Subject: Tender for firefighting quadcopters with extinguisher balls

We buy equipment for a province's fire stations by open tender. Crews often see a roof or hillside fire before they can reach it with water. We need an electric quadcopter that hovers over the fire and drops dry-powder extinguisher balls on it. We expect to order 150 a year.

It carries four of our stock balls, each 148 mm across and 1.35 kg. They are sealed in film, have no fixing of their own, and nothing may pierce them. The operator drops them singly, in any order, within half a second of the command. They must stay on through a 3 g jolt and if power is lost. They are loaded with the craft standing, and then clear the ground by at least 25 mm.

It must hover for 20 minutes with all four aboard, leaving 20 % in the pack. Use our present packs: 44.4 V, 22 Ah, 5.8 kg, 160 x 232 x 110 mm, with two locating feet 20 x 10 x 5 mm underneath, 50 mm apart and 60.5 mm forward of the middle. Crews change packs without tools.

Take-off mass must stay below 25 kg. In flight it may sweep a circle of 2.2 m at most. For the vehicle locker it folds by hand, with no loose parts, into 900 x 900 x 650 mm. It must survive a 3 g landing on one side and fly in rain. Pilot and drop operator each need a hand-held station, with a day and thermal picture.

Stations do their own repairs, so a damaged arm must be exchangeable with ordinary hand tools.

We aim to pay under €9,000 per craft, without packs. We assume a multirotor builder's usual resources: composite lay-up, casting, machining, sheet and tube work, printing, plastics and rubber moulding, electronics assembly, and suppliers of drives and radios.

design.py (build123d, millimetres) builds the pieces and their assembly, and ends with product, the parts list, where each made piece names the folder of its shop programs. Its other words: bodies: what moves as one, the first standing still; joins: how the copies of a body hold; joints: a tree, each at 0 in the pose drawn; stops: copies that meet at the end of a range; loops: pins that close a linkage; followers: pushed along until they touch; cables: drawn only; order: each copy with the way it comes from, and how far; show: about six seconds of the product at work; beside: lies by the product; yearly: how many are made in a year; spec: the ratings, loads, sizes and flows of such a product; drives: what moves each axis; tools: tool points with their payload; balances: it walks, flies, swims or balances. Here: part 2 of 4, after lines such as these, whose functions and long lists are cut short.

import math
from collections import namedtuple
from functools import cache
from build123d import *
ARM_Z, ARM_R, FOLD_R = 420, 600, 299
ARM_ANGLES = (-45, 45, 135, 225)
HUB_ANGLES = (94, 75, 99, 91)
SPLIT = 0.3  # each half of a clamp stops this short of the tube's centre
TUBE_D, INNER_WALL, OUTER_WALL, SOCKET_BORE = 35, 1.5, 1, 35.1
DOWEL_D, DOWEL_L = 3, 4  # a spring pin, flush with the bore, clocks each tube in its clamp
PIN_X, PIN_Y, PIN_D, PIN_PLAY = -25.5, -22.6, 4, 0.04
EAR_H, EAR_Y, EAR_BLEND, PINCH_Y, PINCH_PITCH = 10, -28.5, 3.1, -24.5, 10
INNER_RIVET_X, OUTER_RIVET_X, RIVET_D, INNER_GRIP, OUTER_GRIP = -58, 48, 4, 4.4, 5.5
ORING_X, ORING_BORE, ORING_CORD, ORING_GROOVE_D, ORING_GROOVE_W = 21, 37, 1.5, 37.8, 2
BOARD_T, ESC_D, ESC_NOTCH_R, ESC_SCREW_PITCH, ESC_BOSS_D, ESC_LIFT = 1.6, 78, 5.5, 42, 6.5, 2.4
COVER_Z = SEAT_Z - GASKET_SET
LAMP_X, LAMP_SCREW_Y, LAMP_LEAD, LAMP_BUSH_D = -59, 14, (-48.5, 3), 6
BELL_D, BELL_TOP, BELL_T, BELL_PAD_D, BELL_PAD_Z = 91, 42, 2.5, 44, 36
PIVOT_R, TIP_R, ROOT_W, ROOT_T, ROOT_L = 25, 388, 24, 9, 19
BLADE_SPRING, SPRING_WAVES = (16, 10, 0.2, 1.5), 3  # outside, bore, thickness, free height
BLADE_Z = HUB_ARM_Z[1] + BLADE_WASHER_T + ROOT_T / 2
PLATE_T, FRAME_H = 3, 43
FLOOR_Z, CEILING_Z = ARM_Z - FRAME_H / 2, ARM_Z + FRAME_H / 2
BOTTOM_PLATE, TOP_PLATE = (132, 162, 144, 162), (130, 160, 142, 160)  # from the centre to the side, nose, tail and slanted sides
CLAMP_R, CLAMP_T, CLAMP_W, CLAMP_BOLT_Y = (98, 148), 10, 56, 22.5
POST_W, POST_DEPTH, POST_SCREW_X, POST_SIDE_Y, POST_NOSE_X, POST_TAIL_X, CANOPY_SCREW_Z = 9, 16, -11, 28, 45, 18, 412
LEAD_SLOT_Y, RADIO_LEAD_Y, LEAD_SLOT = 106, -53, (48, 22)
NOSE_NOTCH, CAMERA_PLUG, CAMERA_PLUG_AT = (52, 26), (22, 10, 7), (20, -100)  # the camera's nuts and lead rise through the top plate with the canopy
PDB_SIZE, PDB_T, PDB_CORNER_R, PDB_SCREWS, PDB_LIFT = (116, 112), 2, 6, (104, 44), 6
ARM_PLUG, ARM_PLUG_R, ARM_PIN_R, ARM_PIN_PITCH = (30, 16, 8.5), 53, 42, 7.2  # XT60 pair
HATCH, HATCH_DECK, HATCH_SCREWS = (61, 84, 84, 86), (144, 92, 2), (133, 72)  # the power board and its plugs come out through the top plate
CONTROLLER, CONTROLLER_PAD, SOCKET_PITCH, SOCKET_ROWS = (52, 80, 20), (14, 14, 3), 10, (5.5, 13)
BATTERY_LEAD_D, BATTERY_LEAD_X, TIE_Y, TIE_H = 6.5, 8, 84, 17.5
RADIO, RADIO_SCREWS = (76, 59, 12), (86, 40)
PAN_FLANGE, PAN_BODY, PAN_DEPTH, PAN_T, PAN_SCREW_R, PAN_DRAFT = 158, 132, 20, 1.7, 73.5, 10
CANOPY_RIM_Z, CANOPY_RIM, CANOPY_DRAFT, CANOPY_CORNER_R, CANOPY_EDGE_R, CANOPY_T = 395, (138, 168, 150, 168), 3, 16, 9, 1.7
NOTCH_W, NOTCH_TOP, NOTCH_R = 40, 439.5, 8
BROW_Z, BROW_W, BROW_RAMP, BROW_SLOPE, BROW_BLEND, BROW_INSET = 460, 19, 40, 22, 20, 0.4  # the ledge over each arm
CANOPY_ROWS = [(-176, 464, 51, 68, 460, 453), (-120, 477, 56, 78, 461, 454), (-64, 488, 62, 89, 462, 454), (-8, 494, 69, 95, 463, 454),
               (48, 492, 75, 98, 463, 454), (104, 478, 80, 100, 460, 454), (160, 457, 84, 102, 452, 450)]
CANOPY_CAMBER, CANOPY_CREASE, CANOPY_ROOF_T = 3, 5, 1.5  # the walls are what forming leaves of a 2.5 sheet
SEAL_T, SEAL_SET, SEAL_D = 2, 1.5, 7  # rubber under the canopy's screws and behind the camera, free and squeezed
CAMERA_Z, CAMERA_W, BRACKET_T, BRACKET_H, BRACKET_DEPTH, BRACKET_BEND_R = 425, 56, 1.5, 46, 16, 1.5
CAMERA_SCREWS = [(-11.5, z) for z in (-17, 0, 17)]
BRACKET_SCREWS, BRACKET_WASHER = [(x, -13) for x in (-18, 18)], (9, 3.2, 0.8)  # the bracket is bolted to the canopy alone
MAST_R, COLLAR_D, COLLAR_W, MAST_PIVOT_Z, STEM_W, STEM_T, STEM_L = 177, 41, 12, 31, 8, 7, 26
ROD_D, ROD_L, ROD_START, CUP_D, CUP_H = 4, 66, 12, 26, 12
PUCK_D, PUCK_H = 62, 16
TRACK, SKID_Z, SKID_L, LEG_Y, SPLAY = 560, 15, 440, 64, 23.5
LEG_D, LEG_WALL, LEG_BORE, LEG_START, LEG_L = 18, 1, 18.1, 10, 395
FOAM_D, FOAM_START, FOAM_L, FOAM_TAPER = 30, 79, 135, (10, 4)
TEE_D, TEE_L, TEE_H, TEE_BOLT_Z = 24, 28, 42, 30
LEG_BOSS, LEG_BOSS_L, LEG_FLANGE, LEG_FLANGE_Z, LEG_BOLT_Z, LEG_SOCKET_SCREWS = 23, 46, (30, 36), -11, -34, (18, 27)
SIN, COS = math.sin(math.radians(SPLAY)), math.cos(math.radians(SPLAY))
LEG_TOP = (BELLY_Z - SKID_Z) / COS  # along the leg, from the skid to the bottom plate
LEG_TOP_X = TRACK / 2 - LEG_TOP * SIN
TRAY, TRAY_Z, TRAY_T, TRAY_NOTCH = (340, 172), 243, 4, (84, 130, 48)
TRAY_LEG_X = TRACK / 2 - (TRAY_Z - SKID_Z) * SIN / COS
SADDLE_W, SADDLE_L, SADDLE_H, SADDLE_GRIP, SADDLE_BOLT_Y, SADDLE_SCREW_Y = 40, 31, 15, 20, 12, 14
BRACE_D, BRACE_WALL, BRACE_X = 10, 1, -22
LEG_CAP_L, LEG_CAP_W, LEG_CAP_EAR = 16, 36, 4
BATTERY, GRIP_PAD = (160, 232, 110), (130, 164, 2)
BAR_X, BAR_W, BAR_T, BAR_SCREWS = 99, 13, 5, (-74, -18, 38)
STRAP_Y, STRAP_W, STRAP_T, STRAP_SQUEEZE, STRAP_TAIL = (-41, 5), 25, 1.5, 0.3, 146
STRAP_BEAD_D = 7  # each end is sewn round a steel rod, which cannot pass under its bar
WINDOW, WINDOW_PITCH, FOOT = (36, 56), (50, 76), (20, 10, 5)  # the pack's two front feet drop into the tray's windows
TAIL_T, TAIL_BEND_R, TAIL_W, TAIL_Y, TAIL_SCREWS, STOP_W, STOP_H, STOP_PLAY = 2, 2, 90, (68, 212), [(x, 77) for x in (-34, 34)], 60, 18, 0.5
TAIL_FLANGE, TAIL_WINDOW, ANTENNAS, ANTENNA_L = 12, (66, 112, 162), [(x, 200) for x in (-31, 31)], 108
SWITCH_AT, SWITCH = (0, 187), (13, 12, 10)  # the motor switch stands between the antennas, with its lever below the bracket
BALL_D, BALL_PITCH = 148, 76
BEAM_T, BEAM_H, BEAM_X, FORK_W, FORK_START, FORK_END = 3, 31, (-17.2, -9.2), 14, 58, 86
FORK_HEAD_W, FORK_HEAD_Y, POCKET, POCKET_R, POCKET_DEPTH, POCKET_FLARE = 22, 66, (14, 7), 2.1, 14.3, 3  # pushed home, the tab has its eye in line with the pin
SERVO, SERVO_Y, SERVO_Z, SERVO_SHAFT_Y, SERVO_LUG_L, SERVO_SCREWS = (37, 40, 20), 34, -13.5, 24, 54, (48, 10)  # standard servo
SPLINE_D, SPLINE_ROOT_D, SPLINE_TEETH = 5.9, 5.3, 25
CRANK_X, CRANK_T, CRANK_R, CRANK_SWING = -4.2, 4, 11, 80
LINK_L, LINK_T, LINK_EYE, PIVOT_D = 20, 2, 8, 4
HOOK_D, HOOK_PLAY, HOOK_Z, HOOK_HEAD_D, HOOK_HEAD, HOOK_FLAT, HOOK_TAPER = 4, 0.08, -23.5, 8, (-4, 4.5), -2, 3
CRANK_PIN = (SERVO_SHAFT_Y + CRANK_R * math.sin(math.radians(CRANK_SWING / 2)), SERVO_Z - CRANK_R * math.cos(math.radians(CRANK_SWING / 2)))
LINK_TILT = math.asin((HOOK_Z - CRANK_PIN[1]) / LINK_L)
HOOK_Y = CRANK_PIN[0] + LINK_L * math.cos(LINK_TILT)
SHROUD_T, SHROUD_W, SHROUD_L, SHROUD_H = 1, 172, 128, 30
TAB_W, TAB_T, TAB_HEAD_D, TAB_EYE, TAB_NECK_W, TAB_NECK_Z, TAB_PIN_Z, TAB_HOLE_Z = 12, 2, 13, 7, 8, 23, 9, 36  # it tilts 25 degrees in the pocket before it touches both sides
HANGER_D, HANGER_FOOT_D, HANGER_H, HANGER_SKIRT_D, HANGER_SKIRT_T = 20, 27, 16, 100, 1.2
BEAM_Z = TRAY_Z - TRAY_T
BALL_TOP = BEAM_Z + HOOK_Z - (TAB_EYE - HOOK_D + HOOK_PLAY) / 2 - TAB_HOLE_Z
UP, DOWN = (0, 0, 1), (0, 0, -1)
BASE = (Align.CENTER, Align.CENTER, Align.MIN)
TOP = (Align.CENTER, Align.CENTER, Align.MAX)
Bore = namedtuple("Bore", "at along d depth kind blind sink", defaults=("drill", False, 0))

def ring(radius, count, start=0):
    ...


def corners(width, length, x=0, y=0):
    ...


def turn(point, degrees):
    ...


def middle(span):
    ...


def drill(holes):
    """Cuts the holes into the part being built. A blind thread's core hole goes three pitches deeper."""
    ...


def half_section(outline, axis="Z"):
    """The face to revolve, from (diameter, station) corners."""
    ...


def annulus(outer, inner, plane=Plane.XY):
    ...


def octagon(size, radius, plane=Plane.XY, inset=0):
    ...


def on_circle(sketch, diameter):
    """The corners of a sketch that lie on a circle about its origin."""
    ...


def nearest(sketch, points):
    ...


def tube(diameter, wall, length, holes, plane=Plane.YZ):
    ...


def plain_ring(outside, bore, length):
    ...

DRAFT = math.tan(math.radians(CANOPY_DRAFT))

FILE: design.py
CLAMP_BOLTS = [turn((r, y), a) for a in ARM_ANGLES for r in CLAMP_R for y in (-CLAMP_BOLT_Y, CLAMP_BOLT_Y)]
POST_INSET = CANOPY_T / math.cos(math.radians(CANOPY_DRAFT)) + (FLOOR_Z - CANOPY_RIM_Z) * DRAFT
# Where each post's outer face meets the bottom plate, and the way it looks; the nose's two come first, and only steady the canopy
POSTS = [(*turn((reach - POST_INSET, side * offset), a), a) for a, reach, offset in ((-90, CANOPY_RIM[1], POST_NOSE_X), (0, CANOPY_RIM[0], POST_SIDE_Y), (90, CANOPY_RIM[2], POST_TAIL_X), (180, CANOPY_RIM[0], POST_SIDE_Y)) for side in (-1, 1)]
POST_SCREWS = [(x + turn((POST_SCREW_X, 0), a)[0], y + turn((POST_SCREW_X, 0), a)[1]) for x, y, a in POSTS]
LEG_SIDES = [(side, end) for side in (1, -1) for end in (-1, 1)]
LEG_SCREWS = [p for side, end in LEG_SIDES for p in corners(*LEG_SOCKET_SCREWS, side * LEG_TOP_X, end * LEG_Y)]
PAN_SCREWS = ring(PAN_SCREW_R, 4)
BOTTOM_PLATE_HOLES = [*(Bore((x, y, PLATE_T), DOWN, 4.5, PLATE_T) for x, y in CLAMP_BOLTS),
                      *(Bore((x, y, PLATE_T), DOWN, 3.4, PLATE_T) for x, y in [*POST_SCREWS, *LEG_SCREWS, (0, TIE_Y)])]
BOTTOM_PLATE_THREADS = [Bore((x, y, PLATE_T), DOWN, 3, PLATE_T, "tap") for x, y in [*PAN_SCREWS, *corners(*PDB_SCREWS), *corners(*RADIO_SCREWS)]]
TOP_PLATE_HOLES = [*(Bore((x, y, PLATE_T), DOWN, 4.5, PLATE_T) for x, y in CLAMP_BOLTS), *(Bore((x, y, PLATE_T), DOWN, 3.4, PLATE_T) for x, y in POST_SCREWS)]
TOP_PLATE_THREADS = [Bore((x, y, PLATE_T), DOWN, 3, PLATE_T, "tap") for x, y in corners(*HATCH_SCREWS)]
VENT_X = 96


def make_bottom_plate():
    with BuildPart() as plate:
        extrude(octagon(BOTTOM_PLATE, 10), PLATE_T)
        with BuildSketch():
            with Locations((0, LEAD_SLOT_Y), (0, -LEAD_SLOT_Y), (0, RADIO_LEAD_Y)):
                SlotOverall(*LEAD_SLOT)
            with Locations((VENT_X, 0), (-VENT_X, 0)):
                SlotOverall(40, 14, 90)
        extrude(amount=PLATE_T, mode=Mode.SUBTRACT)
        drill(BOTTOM_PLATE_HOLES + BOTTOM_PLATE_THREADS)
    return plate.part


def make_top_plate():
    with BuildPart() as plate:
        extrude(octagon(TOP_PLATE, 10), PLATE_T)
        extrude(octagon(HATCH, 10), PLATE_T, mode=Mode.SUBTRACT)
        with BuildSketch():
            with Locations((0, -TOP_PLATE[1])):
                RectangleRounded(NOSE_NOTCH[0], 2 * NOSE_NOTCH[1], 8)
        extrude(amount=PLATE_T, mode=Mode.SUBTRACT)
        drill(TOP_PLATE_HOLES + TOP_PLATE_THREADS)
    return plate.part


def make_controller_deck():
    with BuildPart() as deck:
        with BuildSketch():
            RectangleRounded(*HATCH_DECK[:2], 8)
            with Locations((44, 0), (-44, 0)):
                SlotOverall(64, 24, 90, mode=Mode.SUBTRACT)
            with Locations(*corners(*HATCH_SCREWS)):
                Circle(1.7, mode=Mode.SUBTRACT)
        extrude(amount=HATCH_DECK[2])
    return deck.part


CLAMP_HOLES = [*(Bore((0, y, FRAME_H / 2), DOWN, 4.5, FRAME_H / 2) for y in (-CLAMP_BOLT_Y, CLAMP_BOLT_Y)), Bore((0, 0, FRAME_H / 2), DOWN, DOWEL_D, 6)]


def make_root_clamp():
    with BuildPart() as clamp:
        with BuildSketch(Plane.YZ):
            with Locations((0, SPLIT)):
                Rectangle(CLAMP_W, FRAME_H / 2 - SPLIT, align=(Align.CENTER, Align.MIN))
            Circle(TUBE_D / 2, mode=Mode.SUBTRACT)
        extrude(amount=CLAMP_T / 2, both=True)
        drill(CLAMP_HOLES)
    return clamp.part


SKIRT_IN = Vector(-1, 0, -DRAFT).normalized()
POST_HOLES = [Bore((POST_SCREW_X, 0, 0), UP, 3, 7, "tap", True), Bore((POST_SCREW_X, 0, FRAME_H), DOWN, 3, 7, "tap", True),
              Bore((-(CANOPY_SCREW_Z - FLOOR_Z) * DRAFT, 0, CANOPY_SCREW_Z - FLOOR_Z), tuple(SKIRT_IN), 3, 9, "tap", True)]


def make_canopy_post():
    with BuildPart() as post:
        with BuildSketch(Plane.XZ):
            Polygon((-POST_DEPTH, 0), (0, 0), (-FRAME_H * DRAFT, FRAME_H), (-POST_DEPTH, FRAME_H), align=None)
        extrude(amount=POST_W / 2, both=True)
        drill(POST_HOLES)
    return post.part


def canopy_section(row, wall):
    """A slice across the canopy's top: shoulder, valley, flank, crease and cambered crown."""
    y, crown, crease, valley, low, side = row
    edge, wide = crown - CANOPY_CAMBER, CANOPY_RIM[0] + 12
    flank = Vector(valley - crease, low - edge)
    guide = [Vector(0, crown), Vector(crease * 0.5, crown - CANOPY_CAMBER * 0.15), Vector(crease - 3 * CANOPY_CREASE, edge + 1), Vector(crease - CANOPY_CREASE, edge + 0.4), Vector(crease, edge),
             Vector(crease, edge) + flank * 0.25, Vector(crease, edge) + flank * 0.7, Vector(valley, low), Vector(valley + 12, low + (side - low) * 12 / (CANOPY_RIM[0] - valley))]
    guide.append(Vector(wide, low + (side - low) * (wide - valley) / (CANOPY_RIM[0] - valley)))
    guide = [Vector(-p.X, p.Y) for p in guide[:0:-1]] + guide
    normals = [(guide[min(k + 1, len(guide) - 1)] - guide[max(k - 1, 0)]).normalized().rotate(Axis.Z, 90) for k in range(len(guide))]
    poles = [Vector(q.X, y, q.Y) for q in (p - n * wall for p, n in zip(guide, normals))]
    spans = len(poles) - 3
    knots = [0, 0, 0, *range(spans + 1), spans, spans, spans]
    feet = [Vector(p.X, y, CANOPY_RIM_Z - 20) for p in (poles[-1], poles[0])]
    with BuildLine() as outline:
        BSpline(poles, knots, 3)
        Polyline(poles[-1], *feet, poles[0])
    return Face(outline.wire())


def canopy_sides(wall, below, height):
    with BuildPart() as sides:
        loft([octagon([v - z * DRAFT for v in CANOPY_RIM], CANOPY_CORNER_R, Plane.XY.offset(z), wall) for z in (-below, height)])
    return sides.part


def canopy_brow(wall, angle):
    """The ledge over an arm: flat on top, sloping down behind, and rounded like the canopy's shoulder."""
    roof, out = min(wall, CANOPY_ROOF_T), Vector(*turn((1, 0), angle))
    top, slope = BROW_Z - CANOPY_RIM_Z - roof, math.radians(BROW_SLOPE)
    crest = CANOPY_RIM[3] - BROW_W + roof * math.tan(slope / 2)
    back, front = crest - BROW_RAMP, CANOPY_RIM[3] + 10
    with BuildPart() as brow:
        with BuildSketch(Plane.XZ.rotated((0, 0, angle))) as ramp:
            Polygon((back, top - BROW_RAMP * math.tan(slope)), (back, top / 2), (front, top / 2), (front, top), (crest, top), align=None)
            fillet(nearest(ramp, [(crest, top)]), BROW_BLEND - roof)
        extrude(amount=CANOPY_RIM[3], both=True)
        add(canopy_sides(wall + BROW_INSET, 0, 110), mode=Mode.INTERSECT)
        upper = [e for f in brow.faces() if f.normal_at().Z > 0.5 for e in f.edges()]
        fillet([e for e in upper if upper.count(e) == 1 and e.center().dot(out) > back + 1], CANOPY_EDGE_R - wall)
    return brow.part


def canopy_body(wall=0, below=0):
    """The canopy as a solid, or with a wall the room inside it; z = 0 is the rim."""
    with BuildPart() as body:
        add(canopy_sides(wall, below, 110))
        loft([Pos(0, 0, -CANOPY_RIM_Z) * canopy_section(row, min(wall, CANOPY_ROOF_T)) for row in CANOPY_ROWS], mode=Mode.INTERSECT)
        fillet(body.faces().sort_by(Axis.Z)[-1].edges(), CANOPY_EDGE_R - wall)
        for angle in ARM_ANGLES:
            add(canopy_brow(wall, angle))
    return body.part


CAMERA_LEAD_Z = CAMERA_Z + 8
NOSE_FACE = Pos(0, (CAMERA_Z - CANOPY_RIM_Z) * DRAFT - CANOPY_RIM[1], CAMERA_Z - CANOPY_RIM_Z) * Rot(-CANOPY_DRAFT, 0, 0)
CANOPY_HOLES = [*(Bore(tuple(Vector(x, y, FLOOR_Z - CANOPY_RIM_Z) + (Vector(POST_HOLES[2].at) - SKIRT_IN * (CANOPY_T + 0.2)).rotate(Axis.Z, a)), tuple(SKIRT_IN.rotate(Axis.Z, a)), 3.6, 3) for x, y, a in POSTS[2:]),
                *(Bore(tuple((NOSE_FACE * Pos(x, -0.2, z)).position), tuple(SKIRT_IN.rotate(Axis.Z, -90)), 3.6, 3) for x, z in BRACKET_SCREWS),
                Bore((0, -CANOPY_RIM[1], CAMERA_LEAD_Z - CANOPY_RIM_Z), (0, 1, 0), 8, 6)]


def make_canopy():
    with BuildPart() as canopy:
        add(canopy_body())
        add(canopy_body(CANOPY_T, 5), mode=Mode.SUBTRACT)
        for angle in ARM_ANGLES:
            with BuildSketch(Plane.YZ.rotated((0, 0, angle)).offset(CANOPY_RIM[3] - 12)):
                RectangleRounded(NOTCH_W, 2 * (NOTCH_TOP - CANOPY_RIM_Z), NOTCH_R)
            extrude(amount=20, mode=Mode.SUBTRACT)
        drill(CANOPY_HOLES)
    return canopy.part


def pan_body(wall):
    """The belly pan's bowl, drawn upside down from the bottom plate's face."""
    with BuildPart() as bowl:
        with BuildSketch():
            RectangleRounded(PAN_BODY + 2 * wall, PAN_BODY + 2 * wall, 24 + wall)
        extrude(amount=PAN_DEPTH + wall, taper=PAN_DRAFT)
        fillet(bowl.faces().sort_by(Axis.Z)[-1].edges(), 6 + wall)
    return bowl.part


COAX_X, COAX_Y = 36, 46
PAN_HOLES = [*(Bore((x, y, PAN_T), DOWN, 3.6, PAN_T) for x, y in PAN_SCREWS), *(Bore((x, -COAX_Y, PAN_DEPTH + PAN_T), DOWN, 6.5, PAN_T + 1) for x in (-COAX_X, COAX_X))]


def make_belly_pan():
    with BuildPart() as pan:
        Box(PAN_FLANGE, PAN_FLANGE, PAN_T, align=BASE)
        add(pan_body(PAN_T))
        add(pan_body(0), mode=Mode.SUBTRACT)
        drill(PAN_HOLES)
    return pan.part


def make_power_board():
    with BuildPart() as board:
        with BuildSketch():
            RectangleRounded(*PDB_SIZE, PDB_CORNER_R)
            with Locations(*corners(*PDB_SCREWS)):
                Circle(1.6, mode=Mode.SUBTRACT)
            with Locations(*[turn((ARM_PIN_R, side * ARM_PIN_PITCH / 2), a) for a in ARM_ANGLES for side in (-1, 1)]):
                Circle(1.35, mode=Mode.SUBTRACT)
        extrude(amount=PDB_T)
    return board.part


# ================================================================ Camera and mast
BRACKET_HOLES = [*(Bore((x, 0, z), (0, -1, 0), 3.4, BRACKET_T) for x, z in BRACKET_SCREWS), Bore((0, 0, CAMERA_LEAD_Z - CAMERA_Z), (0, -1, 0), 8, BRACKET_T),
                 *(Bore((side * CAMERA_W / 2, y, z), (side, 0, 0), 2.9, BRACKET_T) for side in (-1, 1) for y, z in CAMERA_SCREWS)]


def make_camera_bracket():
    with BuildPart() as bracket:
        with BuildSketch() as plan:
            Rectangle(CAMERA_W + 2 * BRACKET_T, BRACKET_DEPTH, align=(Align.CENTER, Align.MAX))
            fillet(plan.vertices().group_by(Axis.Y)[-1], BRACKET_BEND_R + BRACKET_T)
            with Locations((0, -BRACKET_T)):
                RectangleRounded(CAMERA_W, 2 * BRACKET_DEPTH, BRACKET_BEND_R, align=(Align.CENTER, Align.MAX), mode=Mode.SUBTRACT)
        extrude(amount=BRACKET_H / 2, both=True)
        drill(BRACKET_HOLES)
    return bracket.part


def make_camera_gasket():
    with BuildPart() as gasket:
        with BuildSketch():
            RectangleRounded(CAMERA_W - 2 * BRACKET_BEND_R, BRACKET_H, 3)
            for hole in BRACKET_HOLES[:3]:
                with Locations(hole.at[::2]):
                    Circle(hole.d / 2, mode=Mode.SUBTRACT)
        extrude(amount=SEAL_T)
    return gasket.part


CAMERA_FACE = Plane((0, -38, -9), x_dir=(1, 0, 0), z_dir=Vector(0, -28, -4))
CAMERA_WINDOW = (50, 22)


def make_camera():
    """Bought: day and thermal camera in an aluminium case."""
    with BuildPart() as camera:
        with BuildSketch(Plane.YZ):
            with BuildLine():
                Polyline((-40, 5), (-36, -23), (-4.5, -23), (-4.5, 23), (-16, 23))
                RadiusArc((-16, 23), (-40, 5), -27)
            make_face()
        extrude(amount=CAMERA_W / 2, both=True)
        chamfer(camera.edges().filter_by(Plane.YZ), 1)
        with BuildSketch(CAMERA_FACE):
            RectangleRounded(*CAMERA_WINDOW, 2)
        extrude(amount=-5, mode=Mode.SUBTRACT)
        with Locations(CAMERA_FACE.offset(-5)):
            with Locations((-15, 0), (0, 0), (15, 0)):
                Cylinder(5, 3, align=BASE)
        drill([Bore((side * CAMERA_W / 2, y, z), (-side, 0, 0), 2.5, 7) for side in (-1, 1) for y, z in CAMERA_SCREWS])
    return camera.part


def make_camera_window():
    with BuildPart() as window:
        with BuildSketch(CAMERA_FACE):
            RectangleRounded(*CAMERA_WINDOW, 2)
        extrude(amount=-1.5)
    return window.part


COLLAR_EAR_Y, COLLAR_SCREW_Y, COLLAR_SLIT = 29, 25, 2.2
COLLAR_HOLES = [Bore((-COLLAR_W / 2, 0, MAST_PIVOT_Z), (1, 0, 0), 3, COLLAR_W / 2 - 1, "tap"),
                Bore((0, COLLAR_SCREW_Y, EAR_H / 2 + 0.5), DOWN, 3.4, EAR_H / 2), Bore((0, COLLAR_SCREW_Y, -COLLAR_SLIT / 2), DOWN, 3, (EAR_H + 1 - COLLAR_SLIT) / 2, "tap")]


def make_mast_collar():
    floor = MAST_PIVOT_Z - STEM_W / 2
    with BuildPart() as collar:
        with BuildSketch(Plane.YZ) as plan:
            Circle(COLLAR_D / 2)
            Rectangle(COLLAR_EAR_Y, EAR_H + 1, align=(Align.MIN, Align.CENTER))
            Rectangle(14, floor, align=(Align.CENTER, Align.MIN))
            fillet(on_circle(plan, COLLAR_D), 3.1)
            Circle(SOCKET_BORE / 2, mode=Mode.SUBTRACT)
            Rectangle(COLLAR_EAR_Y, COLLAR_SLIT, align=(Align.MIN, Align.CENTER), mode=Mode.SUBTRACT)
        extrude(amount=COLLAR_W / 2, both=True)
        with BuildSketch(Plane.YZ.offset(-COLLAR_W / 2)) as cheek:
            with Locations((0, floor)):
                Rectangle(14, STEM_W + 2, align=(Align.CENTER, Align.MIN))
            fillet(cheek.vertices().group_by(Axis.Y)[-1], 6)
        extrude(amount=COLLAR_W / 2 - 1)
        drill(COLLAR_HOLES)
    return collar.part


STEM_HOLES = [Bore((STEM_T / 2, 0, 0), (-1, 0, 0), 3.3, STEM_T), Bore((0, 0, STEM_L), DOWN, ROD_D + 0.1, STEM_L - ROD_START, "drill", True)]


def make_mast_stem():
    """Its square heel holds it upright; the round one lets it fold toward +y."""
    with BuildPart() as stem:
        with BuildSketch(Plane.YZ) as side:
            with Locations((0, -STEM_W / 2)):
                Rectangle(STEM_W, STEM_L + STEM_W / 2, align=(Align.CENTER, Align.MIN))
            fillet(side.vertices().group_by(Axis.Y)[0].sort_by(Axis.X)[-1], STEM_W / 2)
        extrude(amount=STEM_T / 2, both=True)
        drill(STEM_HOLES)
    return stem.part


def make_mast_rod():
    with BuildPart() as rod:
        Cylinder(ROD_D / 2, ROD_L, align=BASE)
    return rod.part


CUP = [(7, 0), (8, 0.5), (8, CUP_H - 5), (CUP_D, CUP_H - 2), (CUP_D, CUP_H)]
CUP_HOLE = Bore((0, 0, 0), UP, ROD_D + 0.1, CUP_H - 4, "drill", True)


def make_mast_cup():
    with BuildPart() as cup:
        revolve(half_section([(0, 0), *CUP, (0, CUP_H)]))
        drill([CUP_HOLE])
    return cup.part


def make_puck():
    """Bought: GNSS receiver and compass."""
    with BuildPart() as puck:
        with BuildSketch(Plane.XZ):
            with BuildLine():
                Polyline((PUCK_D / 2, 7), (PUCK_D / 2, 4), (PUCK_D / 2 - 5, 0), (0, 0), (0, PUCK_H), (21, PUCK_H - 0.5), (21.3, PUCK_H - 1.2), (22.3, PUCK_H - 1.2), (22.6, PUCK_H - 0.8))
                RadiusArc((22.6, PUCK_H - 0.8), (PUCK_D / 2, 7), 10)
            make_face()
        revolve()
    return puck.part


# ================================================================ Landing gear; a leg's z runs up along it, its x outward
SADDLE_STATION = (TRAY_Z - SKID_Z) / COS
LEG_HOLES = [Bore((-LEG_D / 2, 0, TEE_BOLT_Z - LEG_START), (1, 0, 0), 3.2, LEG_D), Bore((0, -LEG_D / 2, LEG_TOP + LEG_BOLT_Z - LEG_START), (0, 1, 0), 3.2, LEG_D)]
SKID_HOLES = [Bore((-LEG_D / 2, 0, SKID_L / 2 + y), (1, 0, 0), 3.2, LEG_D) for y in (-LEG_Y, LEG_Y)]
BRACE_L = 2 * LEG_Y + SADDLE_W
BRACE_HOLES = [Bore((0, -BRACE_D / 2, BRACE_L / 2 + end * LEG_Y + y), (0, 1, 0), 3.4, BRACE_D) for end in (-1, 1) for y in (-SADDLE_BOLT_Y, SADDLE_BOLT_Y)]


def make_leg():
    return tube(LEG_D, LEG_WALL, LEG_L, LEG_HOLES, Plane.XY)


def make_skid():
    return tube(LEG_D, LEG_WALL, SKID_L, SKID_HOLES, Plane.XY)


def make_brace():
    return tube(BRACE_D, BRACE_WALL, BRACE_L, BRACE_HOLES, Plane.XY)


FOAM = [(FOAM_D - 2 * FOAM_TAPER[1], 0), (FOAM_D, FOAM_TAPER[0]), (FOAM_D, FOAM_L)]


def make_skid_foam():
    with BuildPart() as foam:
        revolve(half_section([(LEG_D, 0), *FOAM, (LEG_D, FOAM_L)]))
    return foam.part


def tee_tubes(diameter, extra):
    """The tee's two arms: along y round the skid, along z round the leg."""
    with BuildPart() as arms:
        Cylinder(diameter / 2, TEE_L + 2 * extra, rotation=(90, 0, 0))
        with Locations((0, 0, 0 if extra else 1)):
            Cylinder(diameter / 2 - (0 if extra else 0.2), TEE_H + extra, align=BASE)
        if not extra:
            fillet(arms.edges().filter_by(GeomType.BSPLINE), 1.5)
    return arms.part


def make_tee_half():
    with BuildPart() as tee:
        with BuildSketch(Plane.YZ.offset(SPLIT)):
            with Locations((0, -TEE_D)):
                Rectangle(TEE_L - 0.01, TEE_D + TEE_H, align=(Align.CENTER, Align.MIN))
        extrude(amount=TEE_D, taper=1.5)
        add(tee_tubes(TEE_D, 0), mode=Mode.INTERSECT)
        with BuildSketch(Plane.YZ.offset(LEG_D / 2)):  # seats for the bolts
            with Locations((0, 0), (0, TEE_BOLT_Z)):
                Circle(4.2)
        extrude(amount=(TEE_D - LEG_D) / 2 + 0.5, taper=3)
        add(tee_tubes(LEG_D, 2), mode=Mode.SUBTRACT)
        drill([Bore((TEE_D, 0, z), (-1, 0, 0), 3.4, TEE_D) for z in (0, TEE_BOLT_Z)])
    return tee.part


LEVEL = Plane((0, 0, 0), x_dir=(COS, 0, -SIN), z_dir=(SIN, 0, COS))  # the level, as a leg's pieces see it
PLUMB = tuple(-LEVEL.z_dir)
LEG_SOCKET_HOLES = [*(Bore(tuple(LEVEL.from_local_coords((x, y, 0))), PLUMB, 3, 6.5 if x < 0 else 10, "tap", x < 0) for x, y in corners(*LEG_SOCKET_SCREWS)),
                    Bore((0, -LEG_BOSS / 2, LEG_BOLT_Z), (0, 1, 0), 3.2, LEG_BOSS)]


def make_leg_socket():
    with BuildPart() as socket:
        with BuildSketch(Plane.XY.offset(LEG_FLANGE_Z)):
            RectangleRounded(*LEG_FLANGE, 4)
        extrude(amount=25)
        split(bisect_by=LEVEL, keep=Keep.BOTTOM)
        with BuildSketch(Plane.XY.offset(-LEG_BOSS_L)):
            RectangleRounded(LEG_BOSS, LEG_BOSS, 8.5)
        extrude(amount=LEG_BOSS_L + LEG_FLANGE_Z)
        with Locations((0, 0, LEG_START + LEG_L - LEG_TOP)):
            Cylinder(LEG_BORE / 2, LEG_BOSS_L, align=TOP, mode=Mode.SUBTRACT)
        drill(LEG_SOCKET_HOLES)
    return socket.part


SADDLE_SCREW_Z = SADDLE_GRIP / 2 + 1
SADDLE_HOLES = [*(Bore(tuple(LEVEL.from_local_coords((BRACE_X, y, SADDLE_H))), PLUMB, 3.4, SADDLE_H) for y in (-SADDLE_BOLT_Y, SADDLE_BOLT_Y)),
                *(Bore((-SPLIT, y, SADDLE_SCREW_Z), (-1, 0, 0), 3, 7, "tap", True) for y in (-SADDLE_SCREW_Y, SADDLE_SCREW_Y))]
BRACE_SEAT = Bore(tuple(LEVEL.from_local_coords((BRACE_X, -SADDLE_W / 2, SADDLE_H / 2))), (0, 1, 0), BRACE_D + 0.1, SADDLE_W)


def make_tray_saddle():
    foot = [LEVEL.from_local_coords((x, 0, z)) for x, z in (((SADDLE_GRIP * COS - SADDLE_H) / -SIN * COS - SADDLE_GRIP * SIN, SADDLE_H), (-SADDLE_L, SADDLE_H), (-SADDLE_L, 0), (-SPLIT / COS, 0))]
    with BuildPart() as saddle:
        with BuildSketch(Plane.XZ) as side:
            Polygon((-SPLIT, SADDLE_GRIP), *[(p.X, p.Z) for p in foot], align=None)
            fillet(side.vertices().sort_by_distance((foot[0].X, foot[0].Z, 0))[0], 6.5)
        extrude(amount=SADDLE_W / 2, both=True)
        Cylinder(LEG_D / 2, 4 * SADDLE_GRIP, mode=Mode.SUBTRACT)
        drill([*SADDLE_HOLES, BRACE_SEAT])
    return saddle.part


LEG_CAP_HOLES = [Bore((LEG_CAP_EAR, y, 0), (-1, 0, 0), 3.4, LEG_CAP_EAR) for y in (-SADDLE_SCREW_Y, SADDLE_SCREW_Y)]


def make_leg_cap():
    with BuildPart() as cap:
        with BuildSketch():
            Circle(LEG_BOSS / 2)
            Rectangle(2 * LEG_CAP_EAR, LEG_CAP_W)
            Circle(LEG_D / 2, mode=Mode.SUBTRACT)
            split(bisect_by=Plane.YZ.offset(SPLIT))
        extrude(amount=LEG_CAP_L / 2, both=True)
        drill(LEG_CAP_HOLES)
    return cap.part


# ================================================================ Tray and battery
SADDLE_BOLTS = [(side * (TRAY_LEG_X + BRACE_X), end * LEG_Y + y) for side, end in LEG_SIDES for y in (-SADDLE_BOLT_Y, SADDLE_BOLT_Y)]
BAR_BOLTS = [(side * BAR_X, y) for side in (1, -1) for y in BAR_SCREWS]
BEAM_SCREWS = [(0, -65), (middle(BEAM_X), 0), (0, 65)]
BEAM_BOLTS = [(side * (BALL_PITCH + x), y) for side in (1, -1) for x, y in BEAM_SCREWS]
TRAY_HOLES = [*(Bore((x, y, TRAY_T), DOWN, 3.4, TRAY_T) for x, y in SADDLE_BOLTS), *(Bore((x, y, TRAY_T), DOWN, 4.5, TRAY_T) for x, y in BAR_BOLTS),
              *(Bore((x, y, TRAY_T), DOWN, 4.5, TRAY_T, sink=9) for x, y in BEAM_BOLTS), *(Bore((x, y, TRAY_T), DOWN, 4.5, TRAY_T, sink=9) for x, y in TAIL_SCREWS)]


def make_tray():
    inner, outer, depth = TRAY_NOTCH
    with BuildPart() as tray:
        with BuildSketch() as plan:
            Rectangle(*TRAY)
            with Locations(*[(side * (inner + outer) / 2, depth) for side in (-1, 1)]):
                Rectangle(outer - inner, TRAY[1], align=(Align.CENTER, Align.MIN), mode=Mode.SUBTRACT)
            fillet(plan.vertices(), 4)
            with GridLocations(*WINDOW_PITCH, 2, 2):
                RectangleRounded(*WINDOW, 8, mode=Mode.SUBTRACT)
        extrude(amount=TRAY_T)
        drill(TRAY_HOLES)
    return tray.part


STOP_Y = BATTERY[1] / 2 + STOP_PLAY
TAIL_HOLES = [*(Bore((x, y, TAIL_T), DOWN, 4.5, TAIL_T) for x, y in TAIL_SCREWS), *(Bore((x, y, TAIL_T), DOWN, 6.5, TAIL_T) for x, y in [*ANTENNAS, SWITCH_AT])]


def tail_plan(breadth, tongue_end):
    """The bracket's flat part, with the tongue that stands in its window."""
    width, start, end = TAIL_WINDOW
    with BuildSketch() as plan:
        with Locations((0, middle(TAIL_Y))):
            Rectangle(breadth, TAIL_Y[1] - TAIL_Y[0])
        with Locations((0, start)):
            RectangleRounded(width, end - start, 1, align=(Align.CENTER, Align.MIN), mode=Mode.SUBTRACT)
            Rectangle(STOP_W, tongue_end - start, align=(Align.CENTER, Align.MIN))
    return plan.sketch

def make_tail_bracket():
    bend = STOP_Y - TAIL_BEND_R
    with BuildPart() as bracket:
        extrude(tail_plan(TAIL_W, bend), TAIL_T)
        with BuildSketch(Plane.YZ):
            with Locations((bend, TAIL_T + TAIL_BEND_R)):
                add(annulus(2 * (TAIL_BEND_R + TAIL_T), 2 * TAIL_BEND_R))
                Rectangle(STOP_H, STOP_H, align=(Align.MIN, Align.MAX), mode=Mode.INTERSECT)
            with Locations((STOP_Y, TAIL_T + TAIL_BEND_R)):
                Rectangle(TAIL_T, STOP_H - TAIL_BEND_R, align=(Align.MIN, Align.MIN))
        extrude(amount=STOP_W / 2, both=True)
        with BuildSketch(Plane.XZ.offset(-TAIL_Y[1])):  # the flanges keep it from shaking with the rotors
            with Locations((TAIL_W / 2, -TAIL_BEND_R)):
                add(annulus(2 * (TAIL_BEND_R + TAIL_T), 2 * TAIL_BEND_R))
                Rectangle(TAIL_FLANGE, TAIL_FLANGE, align=(Align.MIN, Align.MIN), mode=Mode.INTERSECT)
            with Locations((TAIL_W / 2 + TAIL_BEND_R, -TAIL_BEND_R)):
                Rectangle(TAIL_T, TAIL_FLANGE - TAIL_BEND_R, align=(Align.MIN, Align.MAX))
            mirror(about=Plane.YZ)
        extrude(amount=TAIL_Y[1] - TAIL_Y[0])
        drill(TAIL_HOLES)
    return bracket.part


BAR_HOLES = [Bore((0, y, BAR_T), DOWN, 4.5, BAR_T) for y in BAR_SCREWS]


def make_strap_bar():
    with BuildPart() as bar:
        with BuildSketch():
            with Locations((0, BAR_SCREWS[1])):
                SlotCenterToCenter(BAR_SCREWS[2] - BAR_SCREWS[0], BAR_W, 90)
        extrude(amount=BAR_T)
        with Locations(*[(0, y) for y in STRAP_Y]):
            Box(2 * BAR_W, STRAP_W + 1, STRAP_T - STRAP_SQUEEZE, align=BASE, mode=Mode.SUBTRACT)
        drill(BAR_HOLES)
    return bar.part


def make_grip_pad():
    with BuildPart() as pad:
        with BuildSketch():
            RectangleRounded(*GRIP_PAD[:2], 8)
            with GridLocations(*WINDOW_PITCH, 2, 2):
                RectangleRounded(*WINDOW, 8, mode=Mode.SUBTRACT)
        extrude(amount=GRIP_PAD[2])
    return pad.part


BATTERY_SOCKET_Z, PLUG = 80, (34, 26, 14)


def make_battery():
    """Bought: 12-cell smart pack in a ribbed case."""
    width, length, height = BATTERY
    with BuildPart() as pack:
        Box(*BATTERY, align=BASE)
        chamfer(pack.edges(), 2)
        for face in (Plane.XZ, Plane.XZ.rotated((0, 0, 180))):
            with BuildSketch(face.offset(length / 2)):
                with Locations((0, height / 2)):
                    with GridLocations(53, 50, 2, 2):
                        Rectangle(50, 47)
                        for slant in (-43.2, 43.2):
                            Rectangle(72, 3, rotation=slant, mode=Mode.SUBTRACT)
                    with GridLocations(130, 25, 2, 4):
                        Rectangle(20, 22)
            extrude(amount=-2, mode=Mode.SUBTRACT)
        with Locations(*[(side * WINDOW_PITCH[0] / 2, STOP_PLAY - (WINDOW_PITCH[1] + WINDOW[1] - FOOT[1]) / 2) for side in (-1, 1)]):
            Box(*FOOT, align=TOP)
        with Locations((0, length / 2, BATTERY_SOCKET_Z)):
            Box(PLUG[0] + 8, 8, PLUG[2] + 8, align=(Align.CENTER, Align.MAX, Align.CENTER))
            Box(PLUG[0] - 0.06, 20, PLUG[2] - 0.06, mode=Mode.SUBTRACT)
    return pack.part


def make_strap():
    """Bought: webbing with a cam buckle and a sewn stop outside each bar, drawn tight over the pack."""
    x, z, foot, bead = BATTERY[0] / 2, GRIP_PAD[2] + BATTERY[2], BAR_X - BAR_W / 2 - STRAP_T, BAR_X + (BAR_W + STRAP_BEAD_D) / 2
    inside = [(-STRAP_TAIL, 0), (-foot, 0), (-x, z - 2), (-x, z), (x, z), (x, z - 2), (foot, 0), (bead, 0)]
    outside = [(bead, STRAP_T), (foot + STRAP_T, STRAP_T), (x + STRAP_T, z + STRAP_T), (-x - STRAP_T, z + STRAP_T), (-foot - STRAP_T, STRAP_T), (-STRAP_TAIL, STRAP_T)]
    with BuildPart() as strap:
        with BuildSketch(Plane.XZ):
            Polygon(*inside, *outside, align=None)
            with Locations(*[(side * bead, STRAP_BEAD_D / 2 + 0.1) for side in (-1, 1)]):
                Circle(STRAP_BEAD_D / 2)
        extrude(amount=STRAP_W / 2, both=True)
        with Locations(Pos(foot, 0, 0) * Rot(0, -math.degrees(math.atan2(foot - x, z)), 0) * Pos(3.5, 0, 45)):
            Box(6, STRAP_W + 6, 34)
    return strap.part


# ================================================================ Dropper
SERVO_LUG_HOLES = [p for end in (-1, 1) for p in corners(*SERVO_SCREWS, end * SERVO_Y, SERVO_Z)]
SHROUD_SCREWS = [(middle(BEAM_X), end * (SERVO_Y + SERVO_SCREWS[0] / 2)) for end in (-1, 1)]
BEAM_HOLES = [*(Bore((x, y, 0), DOWN, 4, 9, "tap", True) for x, y in BEAM_SCREWS), *(Bore((x, y, -BEAM_H), UP, 3, 6, "tap", True) for x, y in SHROUD_SCREWS),
              *(Bore((BEAM_X[0], y, z), (1, 0, 0), 3, 6.5, "tap", True) if abs(y) > SERVO_Y else Bore((BEAM_X[0], y, z), (1, 0, 0), 3, BEAM_X[1] - BEAM_X[0], "tap") for y, z in SERVO_LUG_HOLES),
              *(Bore((0, end * FORK_END, HOOK_Z), (0, -end, 0), HOOK_D, FORK_END - FORK_START, "ream") for end in (-1, 1))]


def make_dropper_beam():
    window = (SERVO_Y - SERVO[1] / 2 - 0.3, SERVO_Y + SERVO[1] / 2 + 0.3)
    post_end, half, head = SERVO_Y + SERVO_LUG_L / 2 + 2, FORK_W / 2, FORK_HEAD_W / 2
    with BuildPart() as beam:
        with BuildSketch() as fork:
            Polygon((BEAM_X[0], window[1]), (-half, window[1]), (-half, FORK_START), (half, FORK_START), (half, FORK_HEAD_Y), (head, FORK_HEAD_Y),
                    (head, FORK_END), (-head, FORK_END), (-head, post_end), (BEAM_X[0], post_end), align=None)
            fillet(nearest(fork, [(-head, post_end), (-half, FORK_START), (half, FORK_HEAD_Y)]), 3.1)
            mirror(about=Plane.XZ)
            with Locations((middle(BEAM_X), 0)):
                Rectangle(BEAM_X[1] - BEAM_X[0], 2 * window[0])
        extrude(amount=BEAM_H, dir=DOWN)
        with Locations((BEAM_X[0], 0, 0)):
            Box(half - BEAM_X[0], 2 * post_end, BEAM_T, align=(Align.MIN, Align.CENTER, Align.MAX))
        with BuildSketch(Plane.XY.offset(-BEAM_H)):
            with GridLocations(0, 2 * BALL_PITCH, 1, 2):
                RectangleRounded(*POCKET, POCKET_R)
        extrude(amount=POCKET_DEPTH, mode=Mode.SUBTRACT)
        chamfer([e for face in beam.faces().group_by(Axis.Z)[0] for mouth in face.inner_wires() for e in mouth.edges()], POCKET_FLARE)
        drill(BEAM_HOLES)
    return beam.part


def spline_outline(play=0.0):
    """The servo's 25-tooth output spline."""
    return [turn(((SPLINE_ROOT_D if k % 2 else SPLINE_D) / 2 + play, 0), 180 * k / SPLINE_TEETH) for k in range(2 * SPLINE_TEETH)]


SERVO_FACE = CRANK_X - CRANK_T - 2.5


def make_servo():
    """Bought: standard servo; the origin is on its shaft, which points to +x."""
    offset = SERVO_Y - SERVO_SHAFT_Y
    with BuildPart() as case:
        with Locations((SERVO_FACE, offset, 0)):
            Box(*SERVO, align=(Align.MAX, Align.CENTER, Align.CENTER))
        fillet(case.edges().filter_by(Axis.X), 1.5)
        with BuildSketch(Plane.YZ.offset(BEAM_X[0])):
            with Locations((offset, 0)):
                RectangleRounded(SERVO_LUG_L, SERVO[2] - 1, 1.5)
                with GridLocations(*SERVO_SCREWS, 2, 2):
                    Circle(1.9, mode=Mode.SUBTRACT)
        extrude(amount=-2.5)
        drill([Bore((SERVO_FACE, 0, 0), (-1, 0, 0), 8.1, 8)])
    return case.part


def make_servo_shaft():
    with BuildPart() as shaft:
        with BuildSketch(Plane.YZ.offset(SERVO_FACE - 8)):
            Circle(4)
        extrude(amount=10.5)
        with BuildSketch(Plane.YZ.offset(CRANK_X - CRANK_T)):
            Polygon(*spline_outline(), align=None)
        extrude(amount=CRANK_T - 0.5)
        drill([Bore((CRANK_X - 0.5, 0, 0), (-1, 0, 0), 3, 7)])
    return shaft.part


CRANK_HOLES = [Bore((CRANK_R, 0, CRANK_T), DOWN, 3, CRANK_T, "tap")]


def make_crank():
    with BuildPart() as crank:
        with BuildSketch():
            Circle(5.5)
            with Locations((CRANK_R, 0)):
                Circle(3.5)
            lean = (5.5 - 3.5) / CRANK_R
            rise = math.sqrt(1 - lean ** 2)
            Polygon((5.5 * lean, -5.5 * rise), (CRANK_R + 3.5 * lean, -3.5 * rise), (CRANK_R + 3.5 * lean, 3.5 * rise), (5.5 * lean, 5.5 * rise), align=None)
            Polygon(*spline_outline(0.02), align=None, mode=Mode.SUBTRACT)
        extrude(amount=CRANK_T)
        drill(CRANK_HOLES)
    return crank.part


HOOK_LINK_HOLES = [Bore((x, 0, LINK_T), DOWN, PIVOT_D, LINK_T, "ream") for x in (0, LINK_L)]


def make_hook_link():
    with BuildPart() as link:
        with BuildSketch():
            with Locations((LINK_L / 2, 0)):
                SlotCenterToCenter(LINK_L, LINK_EYE)
        extrude(amount=LINK_T)
        drill(HOOK_LINK_HOLES)
    return link.part


PIVOT_SCREW = [(2.4, -3.8), (3, -3.5), (3, 0), (PIVOT_D - PIN_PLAY, 0), (PIVOT_D - PIN_PLAY, LINK_T + 0.2), (6.5, LINK_T + 0.2), (6.5, LINK_T + 1.8)]


def make_pivot_screw():
    """Bought: slotted shoulder screw."""
    with BuildPart() as screw:
        revolve(half_section([(0, PIVOT_SCREW[0][1]), *PIVOT_SCREW, (0, PIVOT_SCREW[-1][1])]))
        with Locations((0, 0, PIVOT_SCREW[-1][1])):
            Box(8, 0.8, 0.8, align=TOP, mode=Mode.SUBTRACT)
    return screw.part


HOOK_TIP = round(FORK_END - HOOK_Y - 0.4, 1)
HOOK_PIN = [(HOOK_D / 2, HOOK_TIP), (HOOK_D - HOOK_PLAY, HOOK_TIP - HOOK_TAPER), (HOOK_D - HOOK_PLAY, HOOK_HEAD[1]), (HOOK_HEAD_D, HOOK_HEAD[1]), (HOOK_HEAD_D, HOOK_HEAD[0])]
HOOK_PIN_HOLES = [Bore((HOOK_FLAT, 0, 0), (1, 0, 0), 3, HOOK_HEAD_D / 2 - HOOK_FLAT, "tap")]


def make_hook_pin():
    with BuildPart() as pin:
        revolve(half_section([(0, HOOK_TIP), *HOOK_PIN, (0, HOOK_HEAD[0])]))
        split(bisect_by=Plane.YZ.offset(HOOK_FLAT))
        drill(HOOK_PIN_HOLES)
    return pin.part


SHROUD_HOLES = [Bore((side * (BALL_PITCH + x), y, SHROUD_T), DOWN, 3.6, SHROUD_T) for side in (1, -1) for x, y in SHROUD_SCREWS]


def make_dropper_shroud():
    with BuildPart() as shroud:
        with BuildSketch(Plane.XZ) as section:
            Rectangle(SHROUD_W, SHROUD_H, align=(Align.CENTER, Align.MIN))
            fillet(section.vertices().group_by(Axis.Y)[0], 2 * SHROUD_T)
            with Locations((0, SHROUD_T)):
                RectangleRounded(SHROUD_W - 2 * SHROUD_T, 2 * SHROUD_H, SHROUD_T, align=(Align.CENTER, Align.MIN), mode=Mode.SUBTRACT)
        extrude(amount=SHROUD_L / 2, both=True)
        drill(SHROUD_HOLES)
    return shroud.part


TAB_FOOT_Z = 3.5
TAB_HOLES = [Bore((0, TAB_PIN_Z, TAB_T), DOWN, DOWEL_D, TAB_T), Bore((0, TAB_HOLE_Z, TAB_T), DOWN, TAB_EYE, TAB_T)]


def make_hanger_tab():
    with BuildPart() as tab:
        with BuildSketch() as plan:
            with Locations((0, TAB_FOOT_Z)):
                Rectangle(TAB_W, TAB_NECK_Z - TAB_FOOT_Z, align=(Align.CENTER, Align.MIN))
                Rectangle(TAB_NECK_W, TAB_HOLE_Z - TAB_FOOT_Z, align=(Align.CENTER, Align.MIN))
            with Locations((0, TAB_HOLE_Z)):
                Circle(TAB_HEAD_D / 2)
            fillet([v for v in plan.vertices() if abs(abs(v.X) - TAB_NECK_W / 2) < 0.01], 1.5)
        extrude(amount=TAB_T)
        drill(TAB_HOLES)
    return tab.part


def make_hanger_cap():
    """Its skirt is bonded to the ball's film all over, so that nothing pierces the shell or peels; z = 0 is the ball's top."""
    with BuildPart() as cap:
        with Locations((0, 0, -BALL_D / 2)):
            Sphere(BALL_D / 2 + HANGER_SKIRT_T, rotation=(90, 0, 0))
        Cylinder(HANGER_SKIRT_D / 2, BALL_D, mode=Mode.INTERSECT)
        revolve(half_section([(0, -2), (HANGER_FOOT_D, -2), (HANGER_FOOT_D, 3), (HANGER_D, 5), (HANGER_D, HANGER_H - 1.5), (HANGER_D - 3, HANGER_H), (0, HANGER_H)]))
        with Locations((0, 0, -BALL_D / 2)):
            Sphere(BALL_D / 2, rotation=(90, 0, 0), mode=Mode.SUBTRACT)
        with Locations((0, 0, TAB_FOOT_Z - 0.3)):
            Box(TAB_W + 0.6, TAB_T + 0.6, HANGER_H, align=BASE, mode=Mode.SUBTRACT)
        drill([Bore((0, -HANGER_D / 2, TAB_PIN_Z), (0, 1, 0), DOWEL_D + 0.2, HANGER_D)])
    return cap.part


def make_ball():
    """Bought: foam shell, dry powder and burster, sealed in film."""
    with BuildPart() as ball:
        Sphere(BALL_D / 2, rotation=(90, 0, 0))
    return ball.part


# ================================================================ Other bought units
def block(size, radius, holes=()):
    with BuildPart() as unit:
        with BuildSketch():
            RectangleRounded(*size[:2], radius)
        extrude(amount=size[2])
        drill(holes)
    return unit.part


def make_flight_controller():
    with BuildPart() as unit:
        add(block(CONTROLLER, 5))
        chamfer(unit.faces().sort_by(Axis.Z)[-1].edges(), 2)
        with BuildSketch(Plane.XZ):  # two rows of keyed sockets at both ends
            with Locations(*[(0, z) for z in SOCKET_ROWS]):
                with GridLocations(SOCKET_PITCH, 0, 4, 1):
                    Rectangle(8, 5)
        sockets = extrude(amount=CONTROLLER[1], both=True, mode=Mode.PRIVATE)
        add(sockets - Box(CONTROLLER[0], CONTROLLER[1] - 10, 60, mode=Mode.PRIVATE), mode=Mode.SUBTRACT)
    return unit.part


def make_air_radio():
    with BuildPart() as unit:
        add(block(RADIO, 3))
        add(block((RADIO_SCREWS[0] + 8, RADIO_SCREWS[1] + 8, 2), 3, [Bore((x, y, 2), DOWN, 3.4, 2) for x, y in corners(*RADIO_SCREWS)]))
    return unit.part


def make_antenna():
    """A sleeve dipole on a threaded bulkhead jack; z = 0 is the panel's outer face."""
    with BuildPart() as antenna:
        revolve(half_section([(0, -7), (6, -7), (6, 0), (10, 0), (10, 28), (8, ANTENNA_L - 2), (6, ANTENNA_L), (0, ANTENNA_L)]))
    return antenna.part


def make_motor_switch():
    """Bought: two-pole toggle with a locking lever; z = 0 is the panel's inner face, and the lever points to +z."""
    with BuildPart() as switch:
        Box(*SWITCH, align=TOP)
        revolve(half_section([(0, -1), (6, -1), (6, 7), (3, 7), (4.5, 20), (0, 20)]))
    return switch.part


def make_lamp():
    with BuildPart() as lamp:
        with BuildSketch():
            RectangleRounded(28, 20, 6)
        extrude(amount=13, taper=8)
        fillet(lamp.faces().sort_by(Axis.Z)[-1].edges(), 3)
        with BuildSketch():  # the lead's moulded bush
            with Locations((LAMP_LEAD[0] - LAMP_X, -LAMP_LEAD[1])):
                add(annulus(LAMP_BUSH_D - 0.1, 1.5))
        extrude(amount=-6)
        add(block((9, 2 * LAMP_SCREW_Y + 8, 2), 3, [Bore((0, y, 2), DOWN, 3.4, 2) for y in (-LAMP_SCREW_Y, LAMP_SCREW_Y)]))
    return lamp.part


def make_skid_plug():
    with BuildPart() as plug:
        revolve(half_section([(0, -12), (LEG_D - 2 * LEG_WALL - 1, -12), (LEG_D - 2 * LEG_WALL + 0.3, -10), (LEG_D - 2 * LEG_WALL + 0.3, 0), (LEG_D + 1, 0), (LEG_D + 1, 2), (LEG_D - 4, 4), (0, 4)]))
    return plug.part


def make_grommet():
    with BuildPart() as grommet:
        for z, height, more in ((-1.5, 1.5, 2), (0, PLATE_T, 0), (PLATE_T, 1.5, 2)):
            with BuildSketch(Plane.XY.offset(z)):
                SlotOverall(*(v + more for v in LEAD_SLOT))
                SlotOverall(*(v - 4 for v in LEAD_SLOT), mode=Mode.SUBTRACT)
            extrude(amount=height)
    return grommet.part


def make_lead_tie():
    """Bought: a cable tie on a pillar, drawn tight round both battery leads."""
    span = 2 * BATTERY_LEAD_X + BATTERY_LEAD_D
    with BuildPart() as tie:
        Box(10, 8, TIE_H - BATTERY_LEAD_D / 2 - 0.1, align=BASE)
        with BuildSketch(Plane.XZ):
            with Locations((0, TIE_H)):
                SlotOverall(span + 2.8, BATTERY_LEAD_D + 2.8)
                SlotOverall(span + 0.2, BATTERY_LEAD_D + 0.2, mode=Mode.SUBTRACT)
        extrude(amount=2.4, both=True)
        drill([Bore((0, 0, 0), UP, 3, 7)])
    return tie.part


def wave_spring(outside, bore, thick, free):
    """Bought: wave spring washer, at its free height about its middle plane."""
    rise, steps = (free - thick) / 2, 12 * SPRING_WAVES
    edges = [Edge.make_spline([Vector(x, y, rise * math.cos(k * math.pi / 6) - thick / 2) for k, (x, y) in enumerate(ring(d / 2, steps))], periodic=True) for d in (bore, outside)]
    with BuildPart() as spring:
        add(Solid.extrude(Face.make_surface_from_curves(*edges), (0, 0, thick)))
    return spring.part


def make_battery_plug():
    with BuildPart() as plug:
        add(block(PLUG, 1, [Bore((x, -PLUG[1] / 2, PLUG[2] / 2), (0, 1, 0), 6.6, PLUG[1]) for x in (-8, 8)]))
    return plug.part


def make_horn_screw():
    with BuildPart() as screw:
        revolve(half_section([(0, -6), (3, -6), (3, 0), (8, 0), (8, 0.7), (5.5, 0.7), (4, 1.9), (0, 1.9)]))
        hex_socket(2, 1.9, 1.2)
    return screw.part


def make_thumb_screw():
    with BuildPart() as screw:
        revolve(half_section([(0, -12), (3, -12), (3, 0), (6, 0), (6, 4), (11, 4), (11, 7.5), (0, 7.5)]))
    return screw.part


def make_board_pillar():
    with BuildPart() as pillar:
        with BuildSketch():
            RegularPolygon(2.75, 6, major_radius=False)
            Circle(1.6, mode=Mode.SUBTRACT)
        extrude(amount=PDB_LIFT)
    return pillar.part


# screen: centre and size; sticks, knobs: centre and diameter; antennas, toggles, ribs: x; rim: the guard round the face
BIG_FACE = dict(screen=(0, 70, 156, 96), sticks=[(-106, 96, 42), (106, 96, 42)], knobs=[(-108, 52, 22), (-108, 24, 12), (108, 24, 12), (-90, 52, 8), (90, 52, 8), (92, 126, 10), (114, 126, 10), (46, 129, 11)],
                antennas=(-82, 84), whip=164, toggles=(), ribs=(-116, -102, -66, -44, -22, 0, 22, 44, 66, 102, 116), rim=True)
SMALL_FACE = dict(screen=(0, 48, 142, 74), sticks=[(-54, 108, 38), (54, 108, 38)], knobs=[(-21, 102, 10), (0, 102, 10), (21, 102, 10), (-82, 102, 4), (82, 102, 4)],
                  antennas=(-55, 55), whip=150, toggles=(-84, 84), ribs=(), rim=False)


def make_ground_radio(radio, face):
    """Its origin is the lower front edge; it leans on two grips."""
    lean, (width, height, thick) = radio[2:]
    screen_at, screen = face["screen"][:2], face["screen"][2:]
    with BuildPart() as unit:
        with Locations((0, height / 2)):
            add(block((width, height, thick), 16))
        chamfer(unit.faces().sort_by(Axis.Z)[-1].edges(), 3)
        with BuildSketch(Plane.XY.offset(thick / 2)):  # the seam between the shells
            with Locations((0, height / 2)):
                RectangleRounded(width + 2, height + 2, 17)
                RectangleRounded(width - 1.6, height - 1.6, 15.2, mode=Mode.SUBTRACT)
        extrude(amount=0.8, mode=Mode.SUBTRACT)
        with BuildSketch(Plane.XY.offset(thick)):  # the screen's bezel, and the guard with its corner bumpers
            if face["rim"]:
                with Locations((0, height / 2)):
                    RectangleRounded(width - 6, height - 6, 13)
                    add(octagon((width / 2 - 8, height / 2 - 7, height / 2 - 7, (width + height - 50) / math.sqrt(8)), 6), mode=Mode.SUBTRACT)
            with Locations(screen_at):
                RectangleRounded(screen[0] + 7, screen[1] + 7, 4)
        extrude(amount=1)
        with Locations((*screen_at, thick + 1)):
            Box(*screen, 3.5, align=TOP, mode=Mode.SUBTRACT)
        for x in face["ribs"]:
            with Locations((x, 0, thick / 2 + 3)):
                Box(7, 3, thick / 2 - 3, align=BASE, mode=Mode.SUBTRACT)
        for x, y, d in face["sticks"]:  # a ring, the folds of the boot, the stick
            with Locations((x, y, thick)):
                Cone(d / 2, d / 2 - 2, 3, align=BASE)
                for fold in range(1, 4):
                    Cylinder(d / 2 - 1 - 3.5 * fold, 3 + 2 * fold, align=BASE)
                Cylinder(3.5, 20, align=BASE)
        for x, y, d in face["knobs"]:
            with Locations((x, y, thick)):
                Cylinder(d / 2, 3, align=BASE)
        for x in face["toggles"]:
            with Locations(Pos(x, height - 6, thick - 8) * Rot(-75, 0, 0)):
                Cone(1.2, 1.8, 18, align=BASE)
        for x in face["antennas"]:  # a swivel, a knuckle, the whip
            with Locations(Pos(x, height - 4, thick - 12) * Rot(-82, 0, 0)):
                Cylinder(6.5, 14, align=BASE)
                Cylinder(5.5, 40, align=BASE)
                Cone(5.4, 3, face["whip"], align=BASE)
                with Locations((0, 0, 24)):
                    Cylinder(3, 13, rotation=(0, 90, 0))
        with Locations(*[(side * (width / 2 - 17), height - 40, 1) for side in (-1, 1)]):
            Box(22, 36, 60, align=TOP)
        split(bisect_by=Plane.XY.rotated((-lean, 0, 0)))
    return unit.part


def make_screen(radio, face):
    with BuildPart() as screen:
        with Locations((*face["screen"][:2], radio[3][2] - 1)):
            Box(*face["screen"][2:], 1.5, align=TOP)
    return screen.part


# ================================================================ Standard parts
def hex_socket(across, top, depth):
    with BuildSketch(Plane.XY.offset(top)) as key:
        RegularPolygon(across / 2, 6, major_radius=False)
    extrude(key.sketch, -depth, mode=Mode.SUBTRACT)


@cache
def cap_screw(d, length):
    head, key = {2.5: (4.5, 2), 3: (5.5, 2.5), 4: (7, 3), 5: (8.5, 4)}[d]
    with BuildPart() as screw:
        revolve(half_section([(0, -length), (d, -length), (d, 0), (head, 0), (head, 0.9 * d), (head - 0.2 * d, d), (0, d)]))
        hex_socket(key, d, 0.55 * d)
    return screw.part


@cache
def button_screw(d, length):
    with BuildPart() as screw:
        revolve(half_section([(0, -length), (d, -length), (d, 0), (1.9 * d, 0), (1.9 * d, 0.08 * d), (1.55 * d, 0.33 * d), (0.85 * d, 0.55 * d), (0, 0.55 * d)]))
        hex_socket(0.62 * d, 0.55 * d, 0.35 * d)
    return screw.part


@cache
def sunk_screw(d, length):
    with BuildPart() as screw:
        revolve(half_section([(0, -length), (d, -length), (d, -0.62 * d), (2.24 * d, 0), (0, 0)]))
        hex_socket(0.62 * d, 0, 0.4 * d)
    return screw.part


@cache
def nut(d, across, body, height):
    with BuildPart() as part:
        with BuildSketch():
            RegularPolygon(across / 2, 6, major_radius=False)
        extrude(amount=body)
        Cylinder(across / 2 - 0.2, height, align=BASE)
        Hole(d / 2)
    return part.part


def make_rivet(grip):
    """A blind rivet, set from outside the tube, with the hole that its mandrel leaves."""
    with BuildPart() as rivet:
        revolve(half_section([(0, -grip - 2.4), (4, -grip - 2.4), (6, -grip - 1.2), (6, -grip), (RIVET_D, -grip), (RIVET_D, 0), (8, 0), (7.4, 0.5), (4.4, 1.3), (2.2, 1.3), (2.2, -2), (0, -2)]))
    return rivet.part


def dowel(length):
    return plain_ring(DOWEL_D, DOWEL_D - 1.2, length)


def make_o_ring():
    with BuildPart() as seal:
        Torus((ORING_BORE + ORING_CORD) / 2, ORING_CORD / 2)
    return seal.part


# ================================================================ Places
def facing(at, way, x=None):
    """A place whose z points along way."""
    return Location(Plane(at, x_dir=x, z_dir=way))


def on_each(frames, places):
    return [frame * place for frame in frames for place in places]


def upright(points, z):
    return [Pos(x, y, z) for x, y in points]


def hanging(points, z):
    return [Pos(x, y, z) * Rot(180, 0, 0) for x, y in points]


ARMS = [Pos(0, 0, ARM_Z) * Rot(0, 0, angle) for angle in ARM_ANGLES]
FOLDS, PODS = on_each(ARMS, [Pos(FOLD_R, 0, 0)]), on_each(ARMS, [Pos(ARM_R, 0, 0)])
COVERS = on_each(PODS, [Pos(0, 0, COVER_Z) * Rot(0, 0, 180)])  # wired with its lands under the leads' ways, it takes a half turn to close
CONTROLLERS = on_each(COVERS, [Pos(0, 0, ESC_LIFT)])
ROTORS = [pod * Rot(0, 0, angle) for pod, angle in zip(PODS, HUB_ANGLES)]
HUBS = on_each(ROTORS, [Pos(0, 0, BELL_TOP)])
BLADES = on_each(HUBS, [Rot(0, 0, a) * Pos(PIVOT_R, 0, BLADE_Z) for a in (0, 180)])
HINGES = on_each(FOLDS, [Pos(PIN_X, PIN_Y, 0)])
POST_PLACES = [Pos(x, y, FLOOR_Z) * Rot(0, 0, a) for x, y, a in POSTS]
NOSE = Pos(0, 0, CANOPY_RIM_Z) * NOSE_FACE * Pos(0, -SEAL_SET, 0)
COLLAR = ARMS[2] * Pos(MAST_R, 0, 0)
MAST = COLLAR * Pos(STEM_T / 2 - 1, 0, MAST_PIVOT_Z)
CUP_Z = ROD_START + ROD_L - CUP_HOLE.depth
LEGS = [facing((side * TRACK / 2, end * LEG_Y, SKID_Z), (-side * SIN, 0, COS), (side * COS, 0, SIN)) for side, end in LEG_SIDES]
SADDLES, LEG_SOCKETS = on_each(LEGS, [Pos(0, 0, SADDLE_STATION)]), on_each(LEGS, [Pos(0, 0, LEG_TOP)])
BEAMS = [Pos(side * BALL_PITCH, 0, BEAM_Z) * Rot(0, 0, 90 - 90 * side) for side in (1, -1)]
HOOKS = [(beam, end) for beam in BEAMS for end in (-1, 1)]
SERVO_AXES = [beam * Pos(0, end * SERVO_SHAFT_Y, SERVO_Z) for beam, end in HOOKS]
CRANK_TURNS = [Rot(end * CRANK_SWING / 2 - 90, 0, 0) for beam, end in HOOKS]
HOOK_LINKS = [beam * facing((CRANK_X + 0.1, end * CRANK_PIN[0], CRANK_PIN[1]), (1, 0, 0), (0, end * math.cos(LINK_TILT), math.sin(LINK_TILT))) for beam, end in HOOKS]
HOOK_PINS = [beam * facing((0, end * HOOK_Y, HOOK_Z), (0, end, 0), (1, 0, 0)) for beam, end in HOOKS]
BALLS = [beam * Pos(0, end * BALL_PITCH, BALL_TOP - BEAM_Z) for beam, end in HOOKS]
